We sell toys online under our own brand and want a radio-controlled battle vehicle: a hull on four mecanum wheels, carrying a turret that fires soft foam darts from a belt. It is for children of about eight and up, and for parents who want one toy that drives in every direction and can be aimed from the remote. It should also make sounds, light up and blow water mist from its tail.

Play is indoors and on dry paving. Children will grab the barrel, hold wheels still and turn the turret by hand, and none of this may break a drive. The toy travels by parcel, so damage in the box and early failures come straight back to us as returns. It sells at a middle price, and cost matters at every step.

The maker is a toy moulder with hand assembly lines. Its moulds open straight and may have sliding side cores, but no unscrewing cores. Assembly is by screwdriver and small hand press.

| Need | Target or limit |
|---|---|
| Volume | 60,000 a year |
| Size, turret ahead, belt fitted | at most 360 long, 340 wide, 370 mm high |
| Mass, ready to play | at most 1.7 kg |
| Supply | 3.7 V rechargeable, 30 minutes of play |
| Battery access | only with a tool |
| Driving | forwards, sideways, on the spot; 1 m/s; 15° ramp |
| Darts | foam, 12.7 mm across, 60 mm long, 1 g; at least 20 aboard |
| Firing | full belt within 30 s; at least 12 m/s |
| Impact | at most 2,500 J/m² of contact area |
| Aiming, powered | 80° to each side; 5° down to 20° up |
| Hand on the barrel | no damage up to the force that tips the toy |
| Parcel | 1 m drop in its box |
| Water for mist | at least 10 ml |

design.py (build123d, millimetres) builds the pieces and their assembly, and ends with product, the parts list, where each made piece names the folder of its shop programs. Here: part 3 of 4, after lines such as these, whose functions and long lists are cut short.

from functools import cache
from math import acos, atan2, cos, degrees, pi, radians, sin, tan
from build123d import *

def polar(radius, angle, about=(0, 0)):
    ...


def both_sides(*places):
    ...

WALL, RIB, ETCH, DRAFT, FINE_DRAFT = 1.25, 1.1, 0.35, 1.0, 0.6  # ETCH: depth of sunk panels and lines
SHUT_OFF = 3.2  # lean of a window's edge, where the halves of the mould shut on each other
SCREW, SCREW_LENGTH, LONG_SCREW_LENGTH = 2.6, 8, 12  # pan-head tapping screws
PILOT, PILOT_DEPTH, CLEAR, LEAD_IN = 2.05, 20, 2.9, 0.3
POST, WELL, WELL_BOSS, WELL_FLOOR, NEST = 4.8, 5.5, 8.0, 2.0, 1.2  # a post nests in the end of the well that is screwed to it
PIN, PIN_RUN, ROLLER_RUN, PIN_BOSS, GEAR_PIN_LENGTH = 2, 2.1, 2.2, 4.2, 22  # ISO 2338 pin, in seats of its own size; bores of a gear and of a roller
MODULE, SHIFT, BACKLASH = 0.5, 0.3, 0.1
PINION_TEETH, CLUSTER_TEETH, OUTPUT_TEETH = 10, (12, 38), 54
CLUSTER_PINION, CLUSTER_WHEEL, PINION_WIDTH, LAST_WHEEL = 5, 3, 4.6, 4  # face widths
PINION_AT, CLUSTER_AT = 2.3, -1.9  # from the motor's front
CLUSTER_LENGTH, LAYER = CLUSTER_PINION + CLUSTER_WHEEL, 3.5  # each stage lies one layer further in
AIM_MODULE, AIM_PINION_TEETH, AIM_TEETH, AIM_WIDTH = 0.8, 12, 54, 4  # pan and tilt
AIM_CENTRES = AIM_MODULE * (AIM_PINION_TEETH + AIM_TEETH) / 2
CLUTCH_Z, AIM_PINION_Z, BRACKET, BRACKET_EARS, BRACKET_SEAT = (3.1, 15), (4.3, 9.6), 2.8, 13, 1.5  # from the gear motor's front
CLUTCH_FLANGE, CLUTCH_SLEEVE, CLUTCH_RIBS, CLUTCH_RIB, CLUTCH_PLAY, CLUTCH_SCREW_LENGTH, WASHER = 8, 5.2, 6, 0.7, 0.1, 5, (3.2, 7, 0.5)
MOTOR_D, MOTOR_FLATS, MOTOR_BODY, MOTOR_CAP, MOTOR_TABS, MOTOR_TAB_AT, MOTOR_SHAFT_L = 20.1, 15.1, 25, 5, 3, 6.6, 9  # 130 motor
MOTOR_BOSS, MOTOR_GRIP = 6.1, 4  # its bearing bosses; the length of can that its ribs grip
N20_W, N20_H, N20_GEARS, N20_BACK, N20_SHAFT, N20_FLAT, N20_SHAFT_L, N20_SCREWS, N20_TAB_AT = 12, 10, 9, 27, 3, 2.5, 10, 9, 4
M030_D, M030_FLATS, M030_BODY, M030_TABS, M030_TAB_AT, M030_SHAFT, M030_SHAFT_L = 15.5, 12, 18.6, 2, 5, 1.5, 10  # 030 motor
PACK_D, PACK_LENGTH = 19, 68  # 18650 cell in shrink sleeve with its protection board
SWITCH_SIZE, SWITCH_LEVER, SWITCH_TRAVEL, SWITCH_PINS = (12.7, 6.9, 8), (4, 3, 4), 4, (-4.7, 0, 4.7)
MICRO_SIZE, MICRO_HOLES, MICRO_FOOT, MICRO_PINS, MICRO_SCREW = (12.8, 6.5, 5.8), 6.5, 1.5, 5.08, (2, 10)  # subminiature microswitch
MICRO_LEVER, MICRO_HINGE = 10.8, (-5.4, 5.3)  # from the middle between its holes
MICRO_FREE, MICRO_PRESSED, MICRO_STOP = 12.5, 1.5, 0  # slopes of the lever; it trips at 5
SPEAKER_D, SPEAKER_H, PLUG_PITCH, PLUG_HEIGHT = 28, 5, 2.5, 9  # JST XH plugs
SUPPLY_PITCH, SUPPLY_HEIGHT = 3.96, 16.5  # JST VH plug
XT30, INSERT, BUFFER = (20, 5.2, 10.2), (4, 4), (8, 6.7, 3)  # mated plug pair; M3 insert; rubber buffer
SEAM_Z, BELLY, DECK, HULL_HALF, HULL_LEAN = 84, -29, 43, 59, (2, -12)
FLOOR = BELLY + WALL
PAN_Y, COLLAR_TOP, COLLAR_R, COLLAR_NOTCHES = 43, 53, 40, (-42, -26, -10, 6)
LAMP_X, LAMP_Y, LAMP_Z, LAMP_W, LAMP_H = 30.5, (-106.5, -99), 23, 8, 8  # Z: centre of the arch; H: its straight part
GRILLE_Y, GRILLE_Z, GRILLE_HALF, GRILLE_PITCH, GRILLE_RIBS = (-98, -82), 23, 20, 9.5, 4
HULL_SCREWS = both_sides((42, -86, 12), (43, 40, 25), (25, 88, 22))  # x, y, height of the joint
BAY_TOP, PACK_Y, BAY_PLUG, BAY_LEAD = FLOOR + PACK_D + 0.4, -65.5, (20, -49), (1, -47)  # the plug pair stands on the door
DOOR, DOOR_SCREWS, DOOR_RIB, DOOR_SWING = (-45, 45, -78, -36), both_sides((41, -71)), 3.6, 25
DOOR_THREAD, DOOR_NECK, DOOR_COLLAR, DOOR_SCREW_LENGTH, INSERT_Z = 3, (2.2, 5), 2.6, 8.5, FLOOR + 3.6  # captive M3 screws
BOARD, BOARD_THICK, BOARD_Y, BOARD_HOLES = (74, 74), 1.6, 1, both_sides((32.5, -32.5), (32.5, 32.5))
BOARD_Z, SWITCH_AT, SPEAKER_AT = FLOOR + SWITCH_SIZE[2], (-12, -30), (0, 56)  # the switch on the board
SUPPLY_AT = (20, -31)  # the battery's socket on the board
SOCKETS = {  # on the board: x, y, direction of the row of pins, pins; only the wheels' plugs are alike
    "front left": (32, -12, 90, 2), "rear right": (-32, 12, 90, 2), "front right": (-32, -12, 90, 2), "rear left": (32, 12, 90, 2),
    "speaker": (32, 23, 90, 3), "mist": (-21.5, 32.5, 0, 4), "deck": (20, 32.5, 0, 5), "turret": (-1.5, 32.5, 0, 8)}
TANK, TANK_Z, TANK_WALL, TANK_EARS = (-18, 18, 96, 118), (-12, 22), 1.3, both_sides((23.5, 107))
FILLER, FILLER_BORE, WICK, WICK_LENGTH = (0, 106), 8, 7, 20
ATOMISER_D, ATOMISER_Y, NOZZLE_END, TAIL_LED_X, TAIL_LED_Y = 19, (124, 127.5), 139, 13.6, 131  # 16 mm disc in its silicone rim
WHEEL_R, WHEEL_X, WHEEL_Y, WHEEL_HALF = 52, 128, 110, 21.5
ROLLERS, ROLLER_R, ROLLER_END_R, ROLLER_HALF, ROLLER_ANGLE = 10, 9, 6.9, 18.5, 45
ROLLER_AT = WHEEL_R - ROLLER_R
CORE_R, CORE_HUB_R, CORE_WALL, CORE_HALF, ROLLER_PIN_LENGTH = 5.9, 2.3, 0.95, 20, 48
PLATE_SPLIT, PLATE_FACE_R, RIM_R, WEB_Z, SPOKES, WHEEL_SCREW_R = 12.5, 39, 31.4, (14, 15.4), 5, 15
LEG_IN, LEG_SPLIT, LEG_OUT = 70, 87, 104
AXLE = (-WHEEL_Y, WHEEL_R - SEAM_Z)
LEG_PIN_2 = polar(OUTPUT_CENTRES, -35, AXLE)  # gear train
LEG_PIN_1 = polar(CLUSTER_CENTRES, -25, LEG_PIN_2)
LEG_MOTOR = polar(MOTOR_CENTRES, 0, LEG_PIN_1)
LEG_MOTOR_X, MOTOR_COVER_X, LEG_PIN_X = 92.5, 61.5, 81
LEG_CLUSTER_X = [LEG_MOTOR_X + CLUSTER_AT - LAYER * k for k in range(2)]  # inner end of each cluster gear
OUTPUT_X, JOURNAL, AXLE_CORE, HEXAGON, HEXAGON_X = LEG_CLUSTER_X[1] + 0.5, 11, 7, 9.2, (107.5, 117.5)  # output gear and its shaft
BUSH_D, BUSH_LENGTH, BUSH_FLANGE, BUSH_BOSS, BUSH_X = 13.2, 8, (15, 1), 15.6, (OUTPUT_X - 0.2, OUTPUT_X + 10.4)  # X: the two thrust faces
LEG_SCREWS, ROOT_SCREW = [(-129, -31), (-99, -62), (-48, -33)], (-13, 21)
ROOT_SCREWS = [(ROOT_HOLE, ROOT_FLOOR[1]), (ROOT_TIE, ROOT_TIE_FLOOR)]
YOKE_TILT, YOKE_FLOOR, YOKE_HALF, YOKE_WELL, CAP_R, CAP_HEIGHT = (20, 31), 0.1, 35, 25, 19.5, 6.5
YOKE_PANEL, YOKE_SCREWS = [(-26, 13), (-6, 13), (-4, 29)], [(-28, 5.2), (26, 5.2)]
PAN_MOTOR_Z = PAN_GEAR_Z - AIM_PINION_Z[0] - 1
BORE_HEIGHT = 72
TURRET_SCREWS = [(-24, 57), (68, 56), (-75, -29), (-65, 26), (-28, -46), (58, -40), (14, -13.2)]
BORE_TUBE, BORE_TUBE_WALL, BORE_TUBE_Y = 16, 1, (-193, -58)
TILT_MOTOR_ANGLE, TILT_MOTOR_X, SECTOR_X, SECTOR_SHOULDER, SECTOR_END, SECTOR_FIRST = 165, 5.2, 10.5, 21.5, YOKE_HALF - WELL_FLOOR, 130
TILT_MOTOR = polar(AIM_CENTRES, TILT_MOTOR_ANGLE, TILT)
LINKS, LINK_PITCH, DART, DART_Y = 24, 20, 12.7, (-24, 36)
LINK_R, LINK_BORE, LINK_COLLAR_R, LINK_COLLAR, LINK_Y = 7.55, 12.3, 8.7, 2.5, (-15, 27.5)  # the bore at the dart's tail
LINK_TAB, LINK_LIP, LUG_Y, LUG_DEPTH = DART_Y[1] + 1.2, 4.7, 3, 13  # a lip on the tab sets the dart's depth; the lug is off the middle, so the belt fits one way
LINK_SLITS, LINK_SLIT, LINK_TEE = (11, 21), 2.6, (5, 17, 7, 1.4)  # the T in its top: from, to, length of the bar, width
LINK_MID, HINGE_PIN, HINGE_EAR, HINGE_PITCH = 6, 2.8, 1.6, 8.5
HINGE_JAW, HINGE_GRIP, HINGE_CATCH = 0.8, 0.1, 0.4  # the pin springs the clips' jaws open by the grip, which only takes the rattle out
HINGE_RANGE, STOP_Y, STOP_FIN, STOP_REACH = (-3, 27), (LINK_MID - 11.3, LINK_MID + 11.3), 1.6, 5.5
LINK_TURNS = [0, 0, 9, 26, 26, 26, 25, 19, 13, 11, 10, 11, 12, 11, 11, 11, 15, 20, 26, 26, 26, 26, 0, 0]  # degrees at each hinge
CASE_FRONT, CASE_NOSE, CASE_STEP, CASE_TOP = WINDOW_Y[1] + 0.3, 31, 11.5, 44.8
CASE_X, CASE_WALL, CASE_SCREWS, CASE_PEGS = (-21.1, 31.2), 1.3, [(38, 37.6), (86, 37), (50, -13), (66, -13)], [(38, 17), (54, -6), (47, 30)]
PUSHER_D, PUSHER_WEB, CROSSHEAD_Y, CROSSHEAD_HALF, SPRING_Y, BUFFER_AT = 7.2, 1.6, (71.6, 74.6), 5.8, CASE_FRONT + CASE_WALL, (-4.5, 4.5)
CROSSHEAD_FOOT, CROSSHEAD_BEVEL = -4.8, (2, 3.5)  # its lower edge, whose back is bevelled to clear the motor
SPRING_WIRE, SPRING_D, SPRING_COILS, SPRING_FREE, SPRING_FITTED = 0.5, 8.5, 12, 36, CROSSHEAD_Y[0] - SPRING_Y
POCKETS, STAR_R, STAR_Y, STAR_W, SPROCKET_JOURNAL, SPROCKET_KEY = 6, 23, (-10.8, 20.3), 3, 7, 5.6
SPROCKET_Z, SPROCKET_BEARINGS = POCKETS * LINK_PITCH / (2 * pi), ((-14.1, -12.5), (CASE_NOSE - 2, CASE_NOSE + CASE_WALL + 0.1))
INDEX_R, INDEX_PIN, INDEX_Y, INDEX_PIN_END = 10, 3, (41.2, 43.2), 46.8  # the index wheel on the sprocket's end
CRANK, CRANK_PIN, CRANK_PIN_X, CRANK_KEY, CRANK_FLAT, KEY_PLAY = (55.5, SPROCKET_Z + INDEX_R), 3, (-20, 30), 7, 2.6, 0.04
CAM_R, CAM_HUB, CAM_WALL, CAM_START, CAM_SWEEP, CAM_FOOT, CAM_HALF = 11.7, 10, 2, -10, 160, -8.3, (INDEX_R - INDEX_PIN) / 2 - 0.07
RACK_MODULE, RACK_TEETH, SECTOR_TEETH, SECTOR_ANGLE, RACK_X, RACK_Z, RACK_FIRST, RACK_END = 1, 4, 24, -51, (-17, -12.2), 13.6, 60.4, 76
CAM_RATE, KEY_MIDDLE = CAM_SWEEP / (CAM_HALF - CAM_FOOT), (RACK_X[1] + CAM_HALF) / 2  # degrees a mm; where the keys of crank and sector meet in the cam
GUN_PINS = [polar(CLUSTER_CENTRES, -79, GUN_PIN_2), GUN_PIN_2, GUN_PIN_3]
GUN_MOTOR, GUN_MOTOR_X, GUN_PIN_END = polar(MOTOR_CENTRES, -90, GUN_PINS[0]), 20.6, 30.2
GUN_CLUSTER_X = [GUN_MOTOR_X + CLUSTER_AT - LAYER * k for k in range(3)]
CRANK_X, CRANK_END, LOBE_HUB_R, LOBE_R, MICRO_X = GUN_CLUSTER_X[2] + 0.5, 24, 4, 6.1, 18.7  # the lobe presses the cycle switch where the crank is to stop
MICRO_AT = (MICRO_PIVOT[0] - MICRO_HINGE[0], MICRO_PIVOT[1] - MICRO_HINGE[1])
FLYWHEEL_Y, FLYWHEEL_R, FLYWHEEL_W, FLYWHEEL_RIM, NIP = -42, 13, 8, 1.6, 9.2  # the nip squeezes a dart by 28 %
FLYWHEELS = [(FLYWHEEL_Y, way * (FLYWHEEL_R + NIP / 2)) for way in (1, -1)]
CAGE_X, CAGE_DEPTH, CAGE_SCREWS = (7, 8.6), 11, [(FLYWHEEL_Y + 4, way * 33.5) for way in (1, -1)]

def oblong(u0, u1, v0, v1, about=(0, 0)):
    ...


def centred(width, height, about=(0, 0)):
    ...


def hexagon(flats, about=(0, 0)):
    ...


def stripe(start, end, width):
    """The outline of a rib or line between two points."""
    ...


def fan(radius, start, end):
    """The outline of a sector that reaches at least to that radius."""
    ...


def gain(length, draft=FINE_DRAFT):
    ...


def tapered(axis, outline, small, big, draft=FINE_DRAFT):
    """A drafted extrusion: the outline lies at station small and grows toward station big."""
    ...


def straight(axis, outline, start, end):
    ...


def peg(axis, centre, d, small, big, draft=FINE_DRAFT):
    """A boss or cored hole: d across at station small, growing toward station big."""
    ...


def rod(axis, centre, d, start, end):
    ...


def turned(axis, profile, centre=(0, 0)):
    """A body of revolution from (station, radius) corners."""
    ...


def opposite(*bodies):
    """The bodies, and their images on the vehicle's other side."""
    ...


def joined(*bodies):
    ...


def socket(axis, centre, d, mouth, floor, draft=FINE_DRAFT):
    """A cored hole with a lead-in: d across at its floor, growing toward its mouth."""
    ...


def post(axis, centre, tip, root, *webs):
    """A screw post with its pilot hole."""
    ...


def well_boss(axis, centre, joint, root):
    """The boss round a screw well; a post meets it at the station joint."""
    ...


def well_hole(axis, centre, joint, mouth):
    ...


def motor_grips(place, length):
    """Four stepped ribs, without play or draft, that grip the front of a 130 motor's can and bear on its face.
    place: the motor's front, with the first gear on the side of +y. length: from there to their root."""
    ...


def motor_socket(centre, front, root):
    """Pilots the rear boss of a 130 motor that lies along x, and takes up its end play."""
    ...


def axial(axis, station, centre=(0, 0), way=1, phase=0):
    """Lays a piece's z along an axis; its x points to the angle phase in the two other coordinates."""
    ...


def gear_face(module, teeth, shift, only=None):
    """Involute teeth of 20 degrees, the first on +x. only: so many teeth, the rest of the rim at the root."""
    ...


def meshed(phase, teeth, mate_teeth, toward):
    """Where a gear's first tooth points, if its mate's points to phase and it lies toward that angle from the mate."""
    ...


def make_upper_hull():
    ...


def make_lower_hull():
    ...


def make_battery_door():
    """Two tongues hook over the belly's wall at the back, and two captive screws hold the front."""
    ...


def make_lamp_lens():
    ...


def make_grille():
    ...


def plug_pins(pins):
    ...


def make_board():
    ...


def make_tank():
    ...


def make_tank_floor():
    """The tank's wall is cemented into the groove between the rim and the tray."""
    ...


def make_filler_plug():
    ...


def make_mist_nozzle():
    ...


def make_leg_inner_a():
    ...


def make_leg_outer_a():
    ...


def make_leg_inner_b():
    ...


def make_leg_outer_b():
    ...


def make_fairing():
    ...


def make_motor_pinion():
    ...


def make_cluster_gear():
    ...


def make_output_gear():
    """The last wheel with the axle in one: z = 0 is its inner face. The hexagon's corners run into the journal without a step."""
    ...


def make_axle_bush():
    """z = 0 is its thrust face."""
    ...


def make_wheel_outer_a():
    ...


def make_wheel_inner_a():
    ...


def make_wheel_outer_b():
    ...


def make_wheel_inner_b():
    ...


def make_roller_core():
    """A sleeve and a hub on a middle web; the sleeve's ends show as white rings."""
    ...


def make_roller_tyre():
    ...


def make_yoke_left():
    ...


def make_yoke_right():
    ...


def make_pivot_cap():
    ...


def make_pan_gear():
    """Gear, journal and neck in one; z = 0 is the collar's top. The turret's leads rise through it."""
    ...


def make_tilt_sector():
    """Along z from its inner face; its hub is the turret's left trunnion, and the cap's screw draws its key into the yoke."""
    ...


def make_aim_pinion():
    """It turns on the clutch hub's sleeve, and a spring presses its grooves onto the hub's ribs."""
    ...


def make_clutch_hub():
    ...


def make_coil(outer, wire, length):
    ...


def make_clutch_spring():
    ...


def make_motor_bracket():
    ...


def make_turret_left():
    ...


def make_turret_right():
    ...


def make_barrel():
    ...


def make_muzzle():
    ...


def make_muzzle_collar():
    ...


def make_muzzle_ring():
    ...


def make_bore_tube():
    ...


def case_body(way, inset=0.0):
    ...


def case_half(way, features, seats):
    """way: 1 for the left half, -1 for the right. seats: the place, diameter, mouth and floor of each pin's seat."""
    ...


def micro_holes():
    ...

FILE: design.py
def make_case_left():
    floor, seat, (screw, dowel) = CASE_X[1] - CASE_WALL + 0.3, MICRO_X + MICRO_SIZE[2], micro_holes()
    seats = [(CRANK, CRANK_PIN, CRANK_END + 0.15, CRANK_PIN_X[1] + 0.1), *((at, PIN, x + CLUSTER_LENGTH + 0.2, GUN_PIN_END + 0.1) for at, x in zip(GUN_PINS, GUN_CLUSTER_X))]
    rail = tapered("x", oblong(SPRING_Y + 9, CROSSHEAD_Y[0] + 1.2, -RIB / 2, RIB / 2), CROSSHEAD_HALF + 0.3, floor)  # keeps the rack under its sector
    switch = [peg("x", screw, PIN_BOSS, seat, floor) - socket("x", screw, 0.8 * MICRO_SCREW[0] - 0.1, seat, floor), peg("x", dowel, 3.4, seat, floor), peg("x", dowel, 1.9, seat - 4, seat)]
    grips = [rib.intersect(case_body(1, CASE_WALL / 2)).solid() for rib in motor_grips(axial("x", GUN_MOTOR_X, GUN_MOTOR), floor - GUN_MOTOR_X)]
    with BuildPart() as case:
        add(case_half(1, [rail, *switch, *grips, *(post("x", at, -NEST, floor) for at in CASE_SCREWS)], seats))
    return case.part


def make_case_right():
    face, floor, wall, z = CASE_X[0], CASE_X[0] + CASE_WALL - 0.3, CROSSHEAD_Y[1] + BUFFER[2], BUFFER_AT[1]
    seats = [(CRANK, CRANK_PIN, RACK_X[0] - 0.15, CRANK_PIN_X[0] - 0.1), *((at, PIN, x - 0.2, GUN_PIN_END - GEAR_PIN_LENGTH - 0.1) for at, x in zip(GUN_PINS, GUN_CLUSTER_X))]
    webs = [tapered("x", stripe(a, b, 0.9), GUN_CLUSTER_X[2] - 4, floor) for a, b in zip(GUN_PINS, GUN_PINS[1:])]
    rails = [tapered("x", oblong(CASE_NOSE + 1, RACK_END + 1, RACK_Z - 0.2 - CASE_WALL, RACK_Z - 0.2), RACK_X[0] + 0.8, floor),
             tapered("x", oblong(CASE_NOSE + 1, RACK_END + 1, RACK_Z + 2.3, RACK_Z + 2.3 + CASE_WALL), RACK_X[0] - 0.3, floor)]
    stop = [tapered("x", oblong(wall + 0.05, wall + 1.6, z - BUFFER[0] / 2, z + BUFFER[0] / 2), 0, floor),  # carries the buffer, and leans on the first gear's boss
            tapered("x", stripe((wall + 1, z), GUN_PINS[0], CASE_WALL), -0.5, floor)]
    with BuildPart() as case:
        add(case_half(-1, [*webs, *rails, *stop, motor_socket(GUN_MOTOR, GUN_MOTOR_X, floor + 0.3), *(well_boss("x", at, -NEST, floor) for at in CASE_SCREWS)], seats))
        add([well_hole("x", at, -NEST, face - 1) for at in CASE_SCREWS], mode=Mode.SUBTRACT)
    return case.part


def rack_outline():
    pitch_z, step, end = CRANK[1] - RACK_MODULE * SECTOR_TEETH / 2, pi * RACK_MODULE, RACK_END
    root, tip, flank, half = pitch_z - 1.25 * RACK_MODULE, pitch_z + RACK_MODULE, tan(radians(20)) * RACK_MODULE, step / 4 - BACKLASH
    outline = [(end, root), (end, RACK_Z), (RACK_FIRST - 4, RACK_Z), (RACK_FIRST - 4, root)]
    for y in (RACK_FIRST + k * step for k in range(RACK_TEETH)):
        outline += [(y - half - 1.25 * flank, root), (y - half + flank, tip), (y + half - flank, tip), (y + half + 1.25 * flank, root)]
    return outline


def crosshead_outline():
    """In x and z: the spring's seat, and the arm that carries the rack."""
    half, foot = CROSSHEAD_HALF, CROSSHEAD_FOOT
    return [(half, foot + 0.3), (half, half - 0.6), (0, half + 1.3), (RACK_X[1], RACK_Z), (RACK_X[1] - 0.5, RACK_Z + 1), (RACK_X[0] + 1, RACK_Z + 1), (RACK_X[0] + 1, RACK_Z - 2), (-half, foot + 0.3), (0, foot)]


def make_pusher():
    (seat, back), r, web = CROSSHEAD_Y, PUSHER_D / 2, PUSHER_WEB / 2
    slab = straight("z", [(-20, seat + 0.25), (0, seat), (20, seat + 0.25), (20, back - 0.25), (0, back), (-20, back - 0.25)], -20, 20)
    with BuildPart() as pusher:
        add([rod("y", (0, 0), PUSHER_D, CASE_FRONT, CASE_FRONT + PUSHER_WEB), straight("y", crosshead_outline(), seat, back).intersect(slab).solid()])
        add(straight("y", [(r - 0.1, -web + 0.1), (r - 0.1, web - 0.1), (web, web), (web - 0.1, r - 0.1), (-web + 0.1, r - 0.1), (-web, web), (0.1 - r, web - 0.1), (0.1 - r, 0.1 - web),
                           (-web, -web), (0.1 - web, 0.1 - r), (web - 0.1, 0.1 - r), (web, -web)], CASE_FRONT + 1, seat + 1))  # a rod of four webs
        add([straight("x", rack_outline(), *RACK_X), straight("x", oblong(RACK_FIRST - 4, RACK_END, RACK_Z, RACK_Z + 2.1), RACK_X[0] - 2.5, RACK_X[0])])  # rack, and its tongue
        deep, high = CROSSHEAD_BEVEL
        bevel = [(back - 2 * deep, CROSSHEAD_FOOT - high), (back + deep, CROSSHEAD_FOOT - high), (back + deep, CROSSHEAD_FOOT + 2 * high)]
        add(opposite(tapered("x", bevel, 0, 2 * CROSSHEAD_HALF)), mode=Mode.SUBTRACT)
    return pusher.part


def make_spring():
    return make_coil(SPRING_D, SPRING_WIRE, SPRING_FITTED)


def crank_key(small, big, play=0.0):
    """A spigot with one flat; crank and sector each reach into the index cam with one, so the three fit in one position only."""
    return peg("z", (0, 0), CRANK_KEY + 2 * play, small, big).intersect(tapered("z", oblong(-CRANK_KEY, CRANK_FLAT + play, -CRANK_KEY, CRANK_KEY), small, big)).solid()

def make_crank():
    """Along z, which is the turret's x: the last wheel, its key for the index cam, and the lobe for the cycle switch."""
    face = CRANK_X + LAST_WHEEL
    with BuildPart() as crank:
        extrude(gear_face(MODULE, OUTPUT_TEETH, -SHIFT).moved(Pos(0, 0, CRANK_X)), LAST_WHEEL)
        add(turned("z", [(CRANK_X + 2, 4.8), (CRANK_X, 4.6), (CRANK_X, 11), (CRANK_X + 2, 10.8)]), mode=Mode.SUBTRACT)  # web
        add([peg("z", (0, 0), CRANK_KEY + 1.6, CAM_HALF, CRANK_X), crank_key(KEY_MIDDLE + 0.2, CAM_HALF)])
        with BuildSketch(Plane.XY.offset(CRANK_END)) as lobe:
            nose, flank = LOBE_R - 2, degrees(acos((LOBE_HUB_R - 2) / (LOBE_R - 2)))
            with BuildLine():
                CenterArc((0, 0), LOBE_HUB_R, flank, 360 - 2 * flank)
                CenterArc((nose, 0), 2, -flank, 2 * flank)
                for way in (1, -1):
                    Line(polar(LOBE_HUB_R, way * flank), polar(2, way * flank, (nose, 0)))
            make_face()
        extrude(lobe.sketch.rotate(Axis.Z, MICRO_PRESSED - 90), amount=CRANK_END - face, dir=(0, 0, -1), taper=-FINE_DRAFT)
        bore, land = CRANK_PIN + PIN_RUN - PIN, (CRANK_X - 1, face + 2)  # it bears under the wheel, and the sector bears at the pin's other end
        add([socket("z", (0, 0), bore, KEY_MIDDLE + 0.2, land[0]), rod("z", (0, 0), bore, *land), socket("z", (0, 0), bore, CRANK_END, land[1])], mode=Mode.SUBTRACT)
    return crank.part


def cam_turn(start, end):
    """A sector between two angles, screwed along the flank of the index cam's thread; the flank starts on +x."""
    low, high = CAM_FOOT - CAM_WALL - 1, CAM_HALF + 1
    with BuildSketch(mode=Mode.PRIVATE) as section:
        with BuildLine():
            rims = [CenterArc((0, 0), r, start + CAM_RATE * (low - CAM_FOOT), end - start) for r in (2, 3 * CAM_R)]
            for at in (0, 1):
                Line(*(rim @ at for rim in rims))
        make_face()
    return Solid.extrude_linear_with_rotation(section.face(), (0, 0, 0), (0, 0, high - low), CAM_RATE * (high - low)).moved(Pos(0, 0, low))


def cam_upper_side():
    """The room over the thread, down to the middle of its wall."""
    middle = CAM_RATE * CAM_WALL / 2
    wedge = tapered("z", fan(2 * CAM_R, 0, CAM_SWEEP + middle - 7), CAM_FOOT - CAM_WALL, CAM_HALF + 0.5, SHUT_OFF)
    return cam_turn(-CAM_SWEEP - middle, middle).intersect(wedge).solids().sort_by(SortBy.VOLUME)[-1]


def make_index_cam():
    """A length of thread, which carries a pin of the index wheel across, and then a rim that fills the gap between two pins."""
    low, under, last = CAM_FOOT - CAM_WALL - 0.5, CAM_HALF - CAM_WALL, 357
    thread = cam_turn(0, CAM_RATE * CAM_WALL).intersect(rod("z", (0, 0), 2 * CAM_R, low, CAM_HALF)).solid().intersect(straight("z", fan(CAM_R, 0, 200), low, CAM_HALF + 1)).solid()
    ring = turned("z", [(CAM_HALF, 4), (CAM_HALF, CAM_R), (under, CAM_R), (-CAM_HALF, CAM_R - 0.1), (-CAM_HALF, CAM_R - 2.6), (under, CAM_R - 2.7), (under, 4)])
    lead_in = straight("x", [(-1, under), (0.5, under), (5.5, -CAM_HALF - 0.1), (-1, -CAM_HALF - 0.1)], 6, 14)
    rim = ring.intersect(straight("z", fan(CAM_R, CAM_SWEEP + 2, last), low, CAM_HALF + 1)).solid().cut(lead_in.rotate(Axis.Z, CAM_SWEEP), lead_in.mirror(Plane.XZ).rotate(Axis.Z, last))
    rim -= tapered("z", fan(CAM_R, 0, 90), CAM_FOOT - CAM_WALL, CAM_HALF + 0.5, SHUT_OFF)  # its end leans back from the thread's start
    hub = [peg("z", (0, 0), CAM_HUB, RACK_X[1], CAM_HALF) - cam_upper_side(), peg("z", (0, 0), CAM_HUB + 0.4, CAM_HALF, RACK_X[1]).intersect(cam_upper_side()).solid()]
    with BuildPart() as cam:
        add([part.rotate(Axis.Z, CAM_START) for part in (thread, rim, *hub)])
        add([crank_key(KEY_MIDDLE, end, KEY_PLAY) for end in (RACK_X[1], CAM_HALF)], mode=Mode.SUBTRACT)
    return cam.part


def make_sector_pinion():
    """Its teeth drive the pusher forward; where they end, the spring takes it back."""
    start, end = RACK_X
    with BuildPart() as sector:
        extrude(gear_face(RACK_MODULE, SECTOR_TEETH, 0, RACK_TEETH).rotate(Axis.Z, SECTOR_ANGLE).moved(Pos(0, 0, start)), end - start)
        add(turned("z", [(start + 2.8, 4), (start, 3.8), (start, 8.8), (start + 2.8, 8.6)]), mode=Mode.SUBTRACT)  # web
        add(crank_key(KEY_MIDDLE - 0.2, end))
        add(socket("z", (0, 0), CRANK_PIN + PIN_RUN - PIN, start, KEY_MIDDLE, 0), mode=Mode.SUBTRACT)
    return sector.part


def make_flywheel():
    """On its motor's axis; z = 0 is the motor's front."""
    hub, near, far = CAGE_X[1] - CAGE_X[0] + 0.3, CAGE_X[1] - FLYWHEEL_W / 2, CAGE_X[1] + FLYWHEEL_W / 2
    with BuildPart() as wheel:
        add(peg("z", (0, 0), 2 * FLYWHEEL_R - gain(FLYWHEEL_W), far, near))
        add(peg("z", (0, 0), 2 * (FLYWHEEL_R - FLYWHEEL_RIM), far - FLYWHEEL_RIM, near), mode=Mode.SUBTRACT)
        add(peg("z", (0, 0), M030_SHAFT + 3, hub, far - 1))
        add(socket("z", (0, 0), M030_SHAFT - 0.06, hub, far, 0), mode=Mode.SUBTRACT)  # pressed on the motor's knurled shaft
    return wheel.part


def make_flywheel_cage():
    """One box holds both motors, so that one moulding sets the nip."""
    (face, seat), reach = CAGE_X, FLYWHEELS[0][1]
    pocket, top = (M030_FLATS + 0.1, M030_D + 0.1), seat + CAGE_DEPTH
    with BuildPart() as cage:
        with BuildSketch(Plane.YZ.offset(face)), Locations((CAGE_SCREWS[0][0], 0)):
            RectangleRounded(6.4, 2 * CAGE_SCREWS[0][1] + 7, 3)
        extrude(amount=seat - face)
        add(tapered("x", centred(pocket[0] + 2 * WALL, 2 * reach + pocket[1] + 2 * WALL, (FLYWHEEL_Y, 0)), top, face))
        add([tapered("x", centred(*pocket, at), seat, top) for at in FLYWHEELS], mode=Mode.SUBTRACT)
        add(tapered("x", centred(pocket[0], 2 * reach - pocket[1] - 2 * WALL, (FLYWHEEL_Y, 0)), seat, top), mode=Mode.SUBTRACT)
        add([rod("x", at, d, face, seat) for places, d in ((FLYWHEELS, 4.9), (CAGE_SCREWS, CLEAR)) for at in places], mode=Mode.SUBTRACT)
    return cage.part


def star_face():
    """Pockets for the links' tubes; past the pitch circle the flanks are involutes, eased at the tips."""
    pocket, edges = LINK_R + 0.25, []
    def half(r):
        pressure = acos(SPROCKET_Z / r)
        return 180 / POCKETS - degrees(pocket / SPROCKET_Z + tan(pressure) - pressure) - 0.15 * (r - SPROCKET_Z)
    for middle in (360 * k / POCKETS for k in range(POCKETS)):
        edges += [Edge.make_three_point_arc(*(polar(r, middle + way * half(r)) for r in (SPROCKET_Z, (SPROCKET_Z + STAR_R) / 2, STAR_R))) for way in (-1, 1)]
        edges.append(Edge.make_line(*(polar(STAR_R, middle + way * half(STAR_R)) for way in (-1, 1))))
        edges.append(Edge.make_three_point_arc(polar(SPROCKET_Z, middle + half(SPROCKET_Z)), polar(SPROCKET_Z - pocket, middle + 180 / POCKETS),
                                               polar(SPROCKET_Z, middle + 360 / POCKETS - half(SPROCKET_Z))))
    return Face(Wire(edges))


def sprocket_core():
    return peg("z", (0, 0), SPROCKET_JOURNAL - 3.4, SPROCKET_BEARINGS[1][1] - 1, SPROCKET_BEARINGS[0][0] - 0.5)


def make_sprocket():
    """Along z, which is the turret's y: a star near each end of the links, between two journals, and the key for the index wheel."""
    (front, _), (shoulder, back), tube = *SPROCKET_BEARINGS, SPROCKET_JOURNAL + 1.4
    with BuildPart() as sprocket:
        for y in STAR_Y:
            extrude(star_face().moved(Pos(0, 0, y)), STAR_W, dir=(0, 0, 1))
        add([peg("z", (0, 0), SPROCKET_JOURNAL, front - 0.5, STAR_Y[0]), rod("z", (0, 0), tube, STAR_Y[0], STAR_Y[1]), peg("z", (0, 0), tube + 0.6, shoulder - 0.15, STAR_Y[1] + STAR_W),
             peg("z", (0, 0), SPROCKET_JOURNAL, back, shoulder - 0.15), tapered("z", hexagon(SPROCKET_KEY), INDEX_Y[0], back)])
        add([sprocket_core(), socket("z", (0, 0), PILOT - 0.2, INDEX_Y[0], back - 1)], mode=Mode.SUBTRACT)
    return sprocket.part


def make_index_wheel():
    """As the sprocket; two of its six pins stand at the top, one on each side of the cam's rim."""
    (seat, face), front = INDEX_Y, SPROCKET_BEARINGS[1][1] + 0.1
    with BuildPart() as wheel:
        add([rod("z", (0, 0), 2 * INDEX_R + INDEX_PIN + 0.4, seat, face), peg("z", (0, 0), SPROCKET_KEY + 4, front, seat)])
        with PolarLocations(INDEX_R, POCKETS):
            add(turned("z", [(face, 0), (face, INDEX_PIN / 2), (INDEX_PIN_END - 0.3, INDEX_PIN / 2 - 0.03), (INDEX_PIN_END, INDEX_PIN / 2 - 0.3), (INDEX_PIN_END, 0)]))
        add([tapered("z", hexagon(SPROCKET_KEY + 0.06), seat, front), rod("z", (0, 0), CLEAR, front, face)], mode=Mode.SUBTRACT)
    return wheel.part


# ================================================================ belt
def link_clip_bores():
    """The two open clips in which the next link's pin turns."""
    centre, length, throat = (-LINK_PITCH / 2, 0), HINGE_PITCH - HINGE_EAR, (HINGE_PIN - HINGE_GRIP - HINGE_CATCH) / 2
    mouth = [(centre[0] + way * u, v) for way, run in ((1, 1), (-1, -1)) for u, v in [(throat, 0), (throat, 0.9), (throat + 0.9, 3)][::run]]
    return [joined(rod("y", centre, HINGE_PIN - HINGE_GRIP, y - length / 2, y + length / 2), straight("y", mouth, y - length / 2, y + length / 2))
            for y in (LINK_MID - HINGE_PITCH / 2, LINK_MID + HINGE_PITCH / 2)]


def link_tail_room():
    return tapered("y", oblong(-10, 10, -LINK_LIP, 10), LINK_Y[1], LINK_TAB + 15, 1)


def link_bore():
    return peg("y", (0, 0), LINK_BORE, DART_Y[1], LINK_Y[0] - 1, 0.55)


def link_stop(y):
    """A fin to each hinge line. It butts on the next link's fin below when the belt is bent 3 degrees backward, and above when it is fully bent."""
    reach, (back, bend) = LINK_PITCH / 2 - 0.03, (STOP_REACH * tan(radians(abs(angle) / 2)) for angle in HINGE_RANGE)
    side = [(reach - back, -STOP_REACH), (reach, 0), (reach - bend, STOP_REACH)]
    return straight("y", [*side, *((-x, z) for x, z in side[::-1])], y - STOP_FIN, y + STOP_FIN).intersect(
        straight("x", [(y + way * (STOP_FIN / 2 + gain(STOP_REACH - abs(z))), z) for way in (1, -1) for z in (-way * STOP_REACH, 0, way * STOP_REACH)], -LINK_PITCH, LINK_PITCH)).solid()


def make_link():
    (front, back), hinge, clip, reach = LINK_Y, LINK_PITCH / 2, HINGE_PITCH - HINGE_EAR - 0.5, HINGE_PITCH + HINGE_EAR / 2
    web = lambda way, y, length: straight("y", oblong(way * 6.5, way * hinge, -1, 1), y - length / 2, y + length / 2)
    lug = straight("y", [(-3, -7), (-1.5, -LUG_DEPTH + 1), (0, -LUG_DEPTH), (2.4, -LUG_DEPTH), (2.8, -7)], LUG_Y - 2, LUG_Y + 2)
    with BuildPart() as link:
        add(turned("y", [(front, 0), (front, LINK_COLLAR_R - 0.5), (front + 0.5, LINK_COLLAR_R), (front + LINK_COLLAR - 0.2, LINK_COLLAR_R), (front + LINK_COLLAR, LINK_R),
                         (back - LINK_COLLAR, LINK_R), (back - LINK_COLLAR + 0.2, LINK_COLLAR_R), (back - 0.2, LINK_COLLAR_R), (back, LINK_R), (LINK_TAB, LINK_R), (LINK_TAB, 0)]))
        add(link_tail_room(), mode=Mode.SUBTRACT)  # leaves a tab under the dart's tail, and the lip behind it
        add(joined(lug, rod("y", (0, -1), 2 * LINK_R - 0.4, front, back)).intersect(tapered("z", centred(20, 1.3, (0, LUG_Y)), -LUG_DEPTH - 1, 0)).solid())  # half ring and lug
        add([straight("z", centred(20, LINK_SLIT, (0, y)), -10, -3.5) for y in LINK_SLITS], mode=Mode.SUBTRACT)
        start, end, bar, width = LINK_TEE
        add([straight("z", outline, 3.5, 10) for outline in (oblong(-width / 2, width / 2, start, end), centred(bar, width, (0, end)))], mode=Mode.SUBTRACT)
        add([rod("y", (hinge, 0), HINGE_PIN, LINK_MID - reach, LINK_MID + reach), *(web(1, LINK_MID + k * HINGE_PITCH, HINGE_EAR) for k in (-1, 0, 1))])  # pin on three ears
        for y in (LINK_MID - HINGE_PITCH / 2, LINK_MID + HINGE_PITCH / 2):
            add([rod("y", (-hinge, 0), HINGE_PIN - HINGE_GRIP + 2 * HINGE_JAW, y - clip / 2, y + clip / 2), web(-1, y, clip)])
        add([link_stop(y) for y in STOP_Y])
        add([link_bore(), *link_clip_bores()], mode=Mode.SUBTRACT)
    return link.part


# ================================================================ bought parts, to their catalogue sizes
def make_dart():
    front, back = DART_Y
    with BuildPart() as dart:  # foam tube with a soft tip
        add(turned("y", [(front + 0.8, 0), (front + 0.8, 3), (front, 3.6), (front, DART / 2 - 1), (front + 1, DART / 2), (front + 6, DART / 2), (front + 6.5, DART / 2 - 0.6),
                         (front + 7, DART / 2), (back, DART / 2), (back, 2.8), (front + 12, 2.8), (front + 12, 0)]))
    return dart.part


def make_screw(length=SCREW_LENGTH):
    with BuildPart() as screw:
        add(turned("z", [(-length, 0), (-length, 0.25), (2.1 - length, SCREW / 2), (0, SCREW / 2), (0, 2.45), (1.25, 2.45), (2.15, 1.65), (2.15, 0)]))
        add([straight("z", centred(*size), 1, 3) for size in ((2.6, 0.6), (0.6, 2.6))], mode=Mode.SUBTRACT)  # cross recess
    return screw.part


def make_micro_screw():
    d, length = MICRO_SCREW
    with BuildPart() as screw:  # pan-head tapping screw
        add(turned("z", [(-length, 0), (-length, 0.2), (1.6 - length, d / 2), (0, d / 2), (0, 1.9), (0.95, 1.9), (1.65, 1.3), (1.65, 0)]))
    return screw.part


def make_motor_screw():
    with BuildPart() as screw:  # ISO 7045 M1.6 x 3
        add(turned("z", [(-3, 0), (-3, 0.8), (0, 0.8), (0, 1.6), (0.6, 1.6), (1.3, 1), (1.3, 0)]))
    return screw.part


def make_door_screw():
    (neck, length), r = DOOR_NECK, DOOR_THREAD / 2
    with BuildPart() as screw:  # captive screw with the head of ISO 7045 M3
        add(turned("z", [(-DOOR_SCREW_LENGTH, 0), (-DOOR_SCREW_LENGTH, r - 0.35), (0.35 - DOOR_SCREW_LENGTH, r), (-length, r), (-length, neck / 2), (0, neck / 2),
                         (0, 2.8), (1.1, 2.8), (2.4, 1.6), (2.4, 0)]))
        add([straight("z", centred(*size), 1, 3) for size in ((2.8, 0.7), (0.7, 2.8))], mode=Mode.SUBTRACT)  # cross recess
    return screw.part


def make_insert():
    with BuildPart() as insert:
        add(rod("z", (0, 0), INSERT[0], -INSERT[1], 0))
        add(rod("z", (0, 0), DOOR_THREAD, -INSERT[1], 0), mode=Mode.SUBTRACT)
    return insert.part


def make_washer():
    bore, outside, thick = WASHER
    with BuildPart() as washer:
        with BuildSketch():
            Circle(outside / 2)
            Circle(bore / 2, mode=Mode.SUBTRACT)
        extrude(amount=thick)
    return washer.part


def make_buffer():
    foot, tip, height = BUFFER
    with BuildPart() as buffer:
        add(turned("z", [(0, 0), (0, foot / 2), (-height, tip / 2), (-height, 0)]))
    return buffer.part


def make_pin(length, d=PIN):
    with BuildPart() as pin:
        Cylinder(d / 2, length, align=(Align.CENTER, Align.CENTER, Align.MIN))
        chamfer(pin.edges().filter_by(GeomType.CIRCLE), d / 10)
    return pin.part


def make_motor():
    with BuildPart() as motor:
        for less, top, length in ((0, 0, MOTOR_BODY - MOTOR_CAP), (1, MOTOR_CAP - MOTOR_BODY, MOTOR_CAP)):  # can, end cap
            with BuildSketch(Plane.XY.offset(top)):
                Circle((MOTOR_D - less) / 2)
                Rectangle(MOTOR_D + 1, MOTOR_FLATS - less, mode=Mode.INTERSECT)
            extrude(amount=-length)
        add(rod("z", (0, 0), MOTOR_BOSS, -MOTOR_BODY - MOTOR_TABS / 2, 1.6))
        add([straight("z", centred(0.4, 2, at), -MOTOR_BODY - MOTOR_TABS, -MOTOR_BODY) for at in both_sides((MOTOR_TAB_AT, 0))])
        add(rod("z", (0, 0), 2.04, -2.6, 2), mode=Mode.SUBTRACT)
    return motor.part


def make_motor_shaft():
    with BuildPart() as shaft:
        add(rod("z", (0, 0), 2, -2.5, MOTOR_SHAFT_L))
        chamfer(shaft.edges().group_by(Axis.Z)[-1], 0.2)
    return shaft.part


def make_gear_motor():
    end = MOTOR_TABS - N20_BACK
    with BuildPart() as motor:
        add([straight("z", centred(N20_W, N20_H), *span) for span in ((-1.5, 0), (-N20_GEARS, 1 - N20_GEARS))])  # plates of the gearbox
        add([*(rod("z", (way * 4.9, -way * 3.9), 2, -N20_GEARS + 0.5, -0.5) for way in (1, -1)), rod("z", (-1.8, -1.8), 5.8, 0.8 - N20_GEARS, -5), rod("z", (0, 0), 4, 0, 0.8)])
        with BuildSketch(Plane.XY.offset(-N20_GEARS)):
            Circle(N20_W / 2)
            Rectangle(N20_W + 1, N20_H, mode=Mode.INTERSECT)
        extrude(amount=end + N20_GEARS)
        add([rod("z", (0, 0), 5, end - 1, end), *(straight("z", centred(0.4, 1.8, at), -N20_BACK, end) for at in both_sides((N20_TAB_AT, 0)))])
        add([rod("z", (0, 0), N20_SHAFT + 0.06, -2, 2), *(rod("z", at, 1.6, -2, 2) for at in both_sides((N20_SCREWS / 2, 0)))], mode=Mode.SUBTRACT)
    return motor.part


def make_gear_motor_shaft():
    with BuildPart() as shaft:
        add([rod("z", (0, 0), N20_SHAFT, -4.5, N20_SHAFT_L), rod("z", (0, 0), 7, -4.5, -1.7)])
        add(straight("z", centred(N20_SHAFT, N20_SHAFT, (0, N20_FLAT)), 1, N20_SHAFT_L), mode=Mode.SUBTRACT)
    return shaft.part


def make_battery():
    with BuildPart() as pack:
        Cylinder(PACK_D / 2, PACK_LENGTH, rotation=(0, 90, 0))
        fillet(pack.edges().filter_by(GeomType.CIRCLE), 1.2)
    return pack.part


def make_battery_plug():
    length, thick, height = XT30
    with BuildPart() as plug:  # XT30 pair, keyed by its two bevels
        with BuildSketch(Plane.YZ) as section:
            Rectangle(thick, height, align=(Align.CENTER, Align.MIN))
            chamfer(section.vertices().group_by(Axis.Y)[-1], 1.5)
        extrude(amount=length / 2, both=True)
    return plug.part


def make_plug(pins):
    row = PLUG_PITCH * pins
    with BuildPart() as plug:  # JST XH socket with its keyed plug
        add([straight("z", centred(row + 2.4, 5.75), 0, 7), straight("z", centred(row + 0.7, 4.1), 7, PLUG_HEIGHT), straight("z", centred(2, 1, (0, 2.4)), 7, 8)])
        add([straight("z", centred(0.64, 0.64, (x, 0)), -3.4, 0) for x in plug_pins(pins)])
    return plug.part


def make_switch_body():
    length, width, height = SWITCH_SIZE
    with BuildPart() as body:
        add([straight("z", centred(length, width), 0, height), *(straight("z", centred(1.2, 0.4, (x, 0)), -3.2, 0) for x in SWITCH_PINS)])
        add(straight("z", centred(SWITCH_LEVER[0] + SWITCH_TRAVEL + 0.2, SWITCH_LEVER[1] + 0.2), height - 1, height), mode=Mode.SUBTRACT)
    return body.part


def make_switch_lever():
    with BuildPart() as lever:
        add(straight("z", centred(*SWITCH_LEVER[:2], (-SWITCH_TRAVEL / 2, 0)), SWITCH_SIZE[2] - 0.95, SWITCH_SIZE[2] + SWITCH_LEVER[2]))
    return lever.part


def make_cycle_switch():
    """From the middle between its holes; its lever lies toward +y."""
    length, height, thick = MICRO_SIZE
    with BuildPart() as switch:
        with BuildSketch():
            Polygon(*oblong(-length / 2, length / 2, -MICRO_FOOT, height - MICRO_FOOT), align=None)
            with GridLocations(MICRO_HOLES, 0, 2, 1):
                Circle(1.03, mode=Mode.SUBTRACT)
        extrude(amount=thick)
        add([straight("z", oblong(x - 0.25, x + 0.25, -MICRO_FOOT - 3.5, -MICRO_FOOT), thick / 2 - 0.6, thick / 2 + 0.6) for x in (-MICRO_PINS, 0, MICRO_PINS)])
        add([rod("z", MICRO_HINGE, 2, *span) for span in ((0.3, 1.2), (thick - 1.2, thick - 0.3))])  # cheeks of the lever's hinge
        add(rod("z", MICRO_HINGE, 1.3, 1.2, thick - 1.2), mode=Mode.SUBTRACT)
    return switch.part


def make_cycle_lever():
    with BuildPart() as lever:
        add(straight("z", oblong(0, MICRO_LEVER, -0.15, 0.15), -1.6, 1.6).rotate(Axis.Z, MICRO_PRESSED))
        add(rod("z", (0, 0), 1.2, -1.6, 1.6))
    return lever.part


def make_speaker():
    r = SPEAKER_D / 2
    with BuildPart() as speaker:  # gasket, cone, basket and magnet; the sound goes to +z
        add(turned("z", [(0, r), (0, r - 2), (-0.5, r - 2), (-1.8, 5), (-1, 2), (-1, 0), (-SPEAKER_H, 0), (-SPEAKER_H, 6.75), (-3.1, 6.75), (-3.1, 11.4), (-1.1, r - 2.3), (-1.1, r)]))
        add(straight("z", oblong(-2.6, 2.6, -10.7, -7.1), -3.9, -3))  # terminals
    return speaker.part


def make_led():
    with BuildPart() as led:
        add([rod("z", (0, 0), 3.8, 0, 1), rod("z", (0, 0), 3, 1, 5.16)])
        fillet(led.edges().group_by(Axis.Z)[-1], 1.45)
        add([straight("z", centred(0.5, 0.5, at), -4, 0) for at in both_sides((1.25, 0))])
    return led.part


def make_atomiser():
    r, thick = ATOMISER_D / 2, ATOMISER_Y[1] - ATOMISER_Y[0]
    with BuildPart() as disc:
        add(turned("z", [(0, 0), (0, r), (thick, r), (thick, 6), (1, 5.5), (1, 0)]))
    return disc.part


def make_wick():
    with BuildPart() as wick:
        add(rod("z", (0, 0), WICK, -WICK_LENGTH, 0))
    return wick.part


def make_small_motor():
    with BuildPart() as motor:
        with BuildSketch():
            Circle(M030_D / 2)
            Rectangle(M030_D + 1, M030_FLATS, mode=Mode.INTERSECT)
        extrude(amount=-M030_BODY)
        add(rod("z", (0, 0), 4.8, -M030_BODY - 1, 1.2))
        add([straight("z", centred(0.4, 1.6, at), -M030_BODY - M030_TABS, -M030_BODY) for at in both_sides((M030_TAB_AT, 0))])
        add(rod("z", (0, 0), M030_SHAFT + 0.04, -2.6, 2), mode=Mode.SUBTRACT)
    return motor.part


def make_small_motor_shaft():
    with BuildPart() as shaft:
        add(rod("z", (0, 0), M030_SHAFT, -2.5, M030_SHAFT_L))
        chamfer(shaft.edges().group_by(Axis.Z)[-1], 0.2)
    return shaft.part


def make_supply_plug():
    with BuildPart() as plug:  # JST VH header with its latching plug
        add([straight("z", centred(7.86, 8.5, (0, -0.55)), 0, 3.2), straight("z", centred(7.86, 6.5), 3.2, SUPPLY_HEIGHT), straight("z", centred(4, 1.6, (0, -4)), 3.2, 13)])
        add([straight("z", centred(1.14, 1.14, at), -3.7, 0) for at in both_sides((SUPPLY_PITCH / 2, 0))])
    return plug.part


# ================================================================ where the pieces stand
HULL = Pos(0, 0, SEAM_Z)
YOKE = HULL * Pos(0, PAN_Y, COLLAR_TOP)
GUN = YOKE * Pos(0, 0, BORE_HEIGHT)
LEGS = [(1, 1), (-1, -1), (-1, 1), (1, -1)]  # front left and rear right are of hand A, front right and rear left of hand B
CORNERS = ["front left", "rear right", "front right", "rear left"]
HALF_TURNS = [HULL, HULL * Rot(0, 0, 180)]
BOARD_PLACE = HULL * Pos(0, BOARD_Y, BOARD_Z)
WHEEL_PHASE = -90  # a roller stands on the floor


def in_leg(leg, x, centre, way=1, phase=0):
    """A place in the front left leg, carried over to any of the four."""
    side, end = leg
    return HULL * axial("x", side * x, (end * centre[0], centre[1]), side * way, phase if end > 0 else 180 - phase)


def train_phases(phase, teeth, centres):
    """Tooth phases from a last wheel back through the clusters to the motor's pinion."""
    phases = []
    for here, there in zip(centres, centres[1:]):
        pinion = PINION_TEETH if there is centres[-1] else CLUSTER_TEETH[0]
        phase, teeth = meshed(phase, pinion, teeth, degrees(atan2(there[1] - here[1], there[0] - here[0]))), CLUSTER_TEETH[1]
        phases.insert(0, phase)
    return phases


def link_places():
    places, hinge, angle = [GUN], (LINK_PITCH / 2, 0), 0
    for turn in LINK_TURNS[:-1]:
        angle += turn
        x, z = polar(LINK_PITCH / 2, angle, hinge)
        places.append(GUN * Pos(x, 0, z) * Rot(0, -angle, 0))
        hinge = polar(LINK_PITCH, angle, hinge)
    return places


LEG_PHASES = train_phases(WHEEL_PHASE, OUTPUT_TEETH, [AXLE, LEG_PIN_2, LEG_PIN_1, LEG_MOTOR])
GUN_PHASES = train_phases(0, OUTPUT_TEETH, [CRANK, *GUN_PINS[::-1], GUN_MOTOR])
WHEELS = [in_leg(leg, WHEEL_X, AXLE, phase=WHEEL_PHASE) for leg in LEGS]
INNER_PLATES = [wheel * Rot(180, 0, 0) for wheel in WHEELS]
ROLLER_PLACES = [wheel * Rot(0, 0, 360 * k / ROLLERS) * Pos(ROLLER_AT, 0, 0) * Rot(-side * end * ROLLER_ANGLE, 0, 0)
                 for wheel, (side, end) in zip(WHEELS, LEGS) for k in range(ROLLERS)]
# The four wheel drives, then the launcher's
MOTORS = [*(in_leg(leg, LEG_MOTOR_X, LEG_MOTOR, phase=90) for leg in LEGS), GUN * axial("x", GUN_MOTOR_X, GUN_MOTOR)]
ROTORS = [*(in_leg(leg, LEG_MOTOR_X, LEG_MOTOR, phase=LEG_PHASES[0]) for leg in LEGS), GUN * axial("x", GUN_MOTOR_X, GUN_MOTOR, phase=GUN_PHASES[0])]
GUN_CLUSTERS = [GUN * axial("x", x, at, phase=phase) for x, at, phase in zip(GUN_CLUSTER_X, GUN_PINS, GUN_PHASES[1:])]
NYLON_CLUSTERS = [*(in_leg(leg, LEG_CLUSTER_X[0], LEG_PIN_1, phase=LEG_PHASES[1]) for leg in LEGS), GUN_CLUSTERS[0], GUN_CLUSTERS[2]]
ACETAL_CLUSTERS = [*(in_leg(leg, LEG_CLUSTER_X[1], LEG_PIN_2, phase=LEG_PHASES[2]) for leg in LEGS), GUN_CLUSTERS[1]]
GEAR_PINS = [*(in_leg(leg, LEG_PIN_X, at) for leg in LEGS for at in (LEG_PIN_1, LEG_PIN_2)),
             *(GUN * axial("x", GUN_PIN_END - GEAR_PIN_LENGTH, at) for at in GUN_PINS)]
# Pan, then tilt
AIM_MOTORS = [YOKE * axial("z", PAN_MOTOR_Z, (0, AIM_CENTRES)), GUN * axial("x", TILT_MOTOR_X, TILT_MOTOR, phase=TILT_MOTOR_ANGLE - 90)]
AIM_SHAFTS = [YOKE * axial("z", PAN_MOTOR_Z, (0, AIM_CENTRES), phase=meshed(90, AIM_PINION_TEETH, AIM_TEETH, 90)),
              GUN * axial("x", TILT_MOTOR_X, TILT_MOTOR, phase=meshed(SECTOR_FIRST, AIM_PINION_TEETH, AIM_TEETH, TILT_MOTOR_ANGLE))]
LINK_PLACES = link_places()
PLUGS = {name: BOARD_PLACE * axial("z", BOARD_THICK, (x, y), phase=angle) for name, (x, y, angle, pins) in SOCKETS.items()}
LEDS = [*(HULL * axial("y", LAMP_Y[1] + 1, at, -1) for at in both_sides((LAMP_X, LAMP_Z))),
        *(HULL * axial("y", TAIL_LED_Y - 1, at, phase=90) for at in both_sides((TAIL_LED_X, 0)))]
POWER_SWITCH = BOARD_PLACE * axial("z", 0, SWITCH_AT, -1)
SPEAKER = HULL * axial("z", FLOOR + 1, SPEAKER_AT, -1, 180)
BATTERY, BATTERY_PLUG = HULL * Pos(0, PACK_Y, FLOOR + PACK_D / 2), HULL * Pos(*BAY_PLUG, FLOOR)
ATOMISER, SUPPLY_PLUG = HULL * axial("y", ATOMISER_Y[0]), BOARD_PLACE * Pos(*SUPPLY_AT, BOARD_THICK)
CYCLE_SWITCH = GUN * axial("x", MICRO_X, MICRO_AT)
CYCLE_LEVER = CYCLE_SWITCH * Pos(*MICRO_HINGE, MICRO_SIZE[2] / 2)
FLYWHEEL_PLACES = [GUN * axial("x", CAGE_X[1], at, -1, 90) for at in FLYWHEELS]
CRANK_PLACE, SPROCKET_PLACE = GUN * axial("x", 0, CRANK), GUN * axial("y", 0, (0, SPROCKET_Z))
SPRING_PLACE = GUN * axial("y", SPRING_Y)
SPLIT_SCREW_X = -NEST - WELL_FLOOR  # yoke, turret and launcher are screwed from the right

if __name__ == "__main__":
    screw, long_screw, motor_screw = make_screw(), make_screw(LONG_SCREW_LENGTH), make_motor_screw()
    gear_pin, roller_pin = make_pin(GEAR_PIN_LENGTH), make_pin(ROLLER_PIN_LENGTH)
    motor, motor_shaft, motor_pinion, cluster, output_gear = make_motor(), make_motor_shaft(), make_motor_pinion(), make_cluster_gear(), make_output_gear()
    leg_inner_b, leg_outer_b, wheel_inner_b, wheel_outer_b = make_leg_inner_b(), make_leg_outer_b(), make_wheel_inner_b(), make_wheel_outer_b()
    fairing, roller_core, roller_tyre, link, dart = make_fairing(), make_roller_core(), make_roller_tyre(), make_link(), make_dart()
    gear_motor, gear_motor_shaft, aim_pinion, bracket = make_gear_motor(), make_gear_motor_shaft(), make_aim_pinion(), make_motor_bracket()
    lens, led, wheel_plug, pivot_cap, axle_bush = make_lamp_lens(), make_led(), make_plug(2), make_pivot_cap(), make_axle_bush()
    clutch_hub, clutch_spring, washer, clutch_screw = make_clutch_hub(), make_clutch_spring(), make_washer(), make_screw(CLUTCH_SCREW_LENGTH)
    door_screw, insert = make_door_screw(), make_insert()
    small_motor, small_motor_shaft, flywheel = make_small_motor(), make_small_motor_shaft(), make_flywheel()
    assembly = Compound(children=[
        HULL * make_lower_hull(),  # Lower hull-1
        HULL * make_upper_hull(),  # Upper hull-1
        *[HULL * axial("z", joint - WELL_FLOOR, (x, y), -1) * screw for x, y, joint in HULL_SCREWS],  # Hull screw
        *[HULL * Pos(x, 0, LAMP_Z) * lens for x in (LAMP_X, -LAMP_X)],  # Lamp lens
        *[place * led for place in LEDS],  # LED

        HULL * Pos(0, 0, GRILLE_Z) * make_grille(),  # Grille-1
        HULL * Pos(0, 0, BELLY) * make_battery_door(),  # Battery door-1
        *[HULL * axial("z", BELLY, at, -1) * door_screw for at in DOOR_SCREWS],  # Door screw
        *[HULL * axial("z", INSERT_Z, at, -1) * insert for at in DOOR_SCREWS],  # Door insert
        BATTERY * make_battery(),  # Battery-1
        BATTERY_PLUG * make_battery_plug(),  # Battery plug-1
        BOARD_PLACE * make_board(),  # Board-1
        *[BOARD_PLACE * Pos(*at, BOARD_THICK) * screw for at in BOARD_HOLES],  # Board screw
        *[PLUGS[corner] * wheel_plug for corner in CORNERS],  # Wheel plug
        PLUGS["speaker"] * make_plug(SOCKETS["speaker"][3]),  # Speaker plug-1
        PLUGS["mist"] * make_plug(SOCKETS["mist"][3]),  # Mist plug-1
        PLUGS["deck"] * make_plug(SOCKETS["deck"][3]),  # Deck plug-1
        PLUGS["turret"] * make_plug(SOCKETS["turret"][3]),  # Turret plug-1
        SUPPLY_PLUG * make_supply_plug(),  # Supply plug-1
        POWER_SWITCH * make_switch_body(),  # Power switch-1
        POWER_SWITCH * make_switch_lever(),  # Switch lever-1
        SPEAKER * make_speaker(),  # Speaker-1
        HULL * make_tank(),  # Tank-1
        HULL * make_tank_floor(),  # Tank floor-1
        *[HULL * Pos(*at, TANK_Z[0]) * screw for at in TANK_EARS],  # Tank screw
        HULL * Pos(*FILLER, DECK) * make_filler_plug(),  # Filler plug-1
        ATOMISER * make_wick(),  # Wick-1
        ATOMISER * make_atomiser(),  # Atomiser-1
        HULL * make_mist_nozzle(),  # Mist nozzle-1
        *[place * make_leg_inner_a() for place in HALF_TURNS],  # Leg inner A
        *[place * make_leg_outer_a() for place in HALF_TURNS],  # Leg outer A
        *[place * leg_inner_b for place in HALF_TURNS],  # Leg inner B
        *[place * leg_outer_b for place in HALF_TURNS],  # Leg outer B
        *[place * fairing for place in HALF_TURNS],  # Fairing
        *[in_leg(leg, LEG_SPLIT - NEST - WELL_FLOOR, at, -1) * screw for leg in LEGS for at in LEG_SCREWS],  # Leg screw
        *[in_leg(leg, LEG_SPLIT - NEST - WELL_FLOOR, ROOT_SCREW, -1) * long_screw for leg in LEGS],  # Fairing screw
        *[HULL * Pos(side * x, end * y, z) * screw for (x, y), z in ROOT_SCREWS for side, end in LEGS],  # Root screw
        *[place * gear_pin for place in GEAR_PINS],  # Gear pin
        *[place * motor for place in MOTORS],  # Motor
        *[place * motor_shaft for place in ROTORS],  # Motor shaft
        *[place * Pos(0, 0, PINION_AT) * motor_pinion for place in ROTORS],  # Motor pinion
        *[place * cluster for place in NYLON_CLUSTERS],  # Nylon cluster gear
        *[place * cluster for place in ACETAL_CLUSTERS],  # Acetal cluster gear
        *[in_leg(leg, OUTPUT_X, AXLE, phase=WHEEL_PHASE) * output_gear for leg in LEGS],  # Output gear
        *[in_leg(leg, x, AXLE, way) * axle_bush for leg in LEGS for x, way in zip(BUSH_X, (-1, 1))],  # Axle bush
        *[place * make_wheel_outer_a() for place in WHEELS[:2]],  # Wheel outer A
        *[place * make_wheel_inner_a() for place in INNER_PLATES[:2]],  # Wheel inner A
        *[place * wheel_outer_b for place in WHEELS[2:]],  # Wheel outer B
        *[place * wheel_inner_b for place in INNER_PLATES[2:]],  # Wheel inner B
        *[place * Pos(*polar(WHEEL_SCREW_R, 360 * k / SPOKES), NEST + WELL_FLOOR) * screw for place in INNER_PLATES for k in range(SPOKES)],  # Wheel screw
        *[in_leg(leg, HEXAGON_X[1] + WELL_FLOOR, AXLE) * screw for leg in LEGS],  # Axle screw
        *[place * roller_core for place in ROLLER_PLACES],  # Roller core
        *[place * roller_tyre for place in ROLLER_PLACES],  # Roller tyre
        *[place * Pos(0, 0, -ROLLER_PIN_LENGTH / 2) * roller_pin for place in ROLLER_PLACES],  # Roller pin
        AIM_MOTORS[0] * gear_motor,  # Pan motor-1
        AIM_SHAFTS[0] * gear_motor_shaft,  # Pan motor shaft-1
        AIM_MOTORS[1] * gear_motor,  # Tilt motor-1
        AIM_SHAFTS[1] * gear_motor_shaft,  # Tilt motor shaft-1
        *[place * Pos(0, 0, AIM_PINION_Z[0]) * aim_pinion for place in AIM_SHAFTS],  # Aim pinion
        *[place * clutch_hub for place in AIM_SHAFTS],  # Clutch hub
        *[place * Pos(0, 0, AIM_PINION_Z[1]) * clutch_spring for place in AIM_SHAFTS],  # Clutch spring
        *[place * Pos(0, 0, CLUTCH_Z[1]) * washer for place in AIM_SHAFTS],  # Clutch washer
        *[place * Pos(0, 0, CLUTCH_Z[1] + WASHER[2]) * clutch_screw for place in AIM_SHAFTS],  # Clutch screw
        *[place * bracket for place in AIM_MOTORS],  # Motor bracket
        *[place * Pos(*at, BRACKET_SEAT) * motor_screw for place in AIM_MOTORS for at in both_sides((N20_SCREWS / 2, 0))],  # Motor screw
        *[place * axial("z", 0, at, -1) * screw for place in AIM_MOTORS for at in both_sides((BRACKET_EARS, 0))],  # Bracket screw
        YOKE * make_pan_gear(),  # Pan gear-1
        YOKE * make_yoke_left(),  # Yoke left-1
        YOKE * make_yoke_right(),  # Yoke right-1
        *[YOKE * axial("x", SPLIT_SCREW_X, at, -1) * screw for at in YOKE_SCREWS],  # Yoke screw
        *[YOKE * axial("x", way * YOKE_HALF, YOKE_TILT, way) * pivot_cap for way in (1, -1)],  # Pivot cap
        *[YOKE * axial("x", way * (YOKE_HALF + WELL_FLOOR), YOKE_TILT, way) * long_screw for way in (1, -1)],  # Cap screw
        YOKE * axial("x", SECTOR_X, YOKE_TILT) * make_tilt_sector(),  # Tilt sector-1
        GUN * make_turret_left(),  # Turret left-1
        GUN * make_turret_right(),  # Turret right-1
        *[GUN * axial("x", SPLIT_SCREW_X, at, -1) * screw for at in TURRET_SCREWS],  # Turret screw
        GUN * make_barrel(),  # Barrel-1
        GUN * make_muzzle_collar(),  # Muzzle collar-1
        GUN * make_muzzle(),  # Muzzle-1
        GUN * make_muzzle_ring(),  # Muzzle ring-1
        GUN * axial("y", BORE_TUBE_Y[0]) * make_bore_tube(),  # Bore tube-1
        GUN * make_case_left(),  # Launcher case left-1
        GUN * make_case_right(),  # Launcher case right-1
        *[GUN * axial("x", SPLIT_SCREW_X, at, -1) * screw for at in CASE_SCREWS],  # Case screw
        CRANK_PLACE * Pos(0, 0, CRANK_PIN_X[0]) * make_pin(CRANK_PIN_X[1] - CRANK_PIN_X[0], CRANK_PIN),  # Crank pin-1
        CRANK_PLACE * make_crank(),  # Crank-1
        CRANK_PLACE * make_index_cam(),  # Index cam-1
        CRANK_PLACE * make_sector_pinion(),  # Sector pinion-1
        GUN * make_pusher(),  # Pusher-1
        SPRING_PLACE * make_spring(),  # Spring-1
        GUN * axial("y", CROSSHEAD_Y[1] + BUFFER[2], BUFFER_AT) * make_buffer(),  # Buffer-1
        GUN * axial("x", MICRO_X, micro_holes()[0], -1) * make_micro_screw(),  # Switch screw-1
        CYCLE_SWITCH * make_cycle_switch(),  # Cycle switch-1
        CYCLE_LEVER * make_cycle_lever(),  # Cycle lever-1
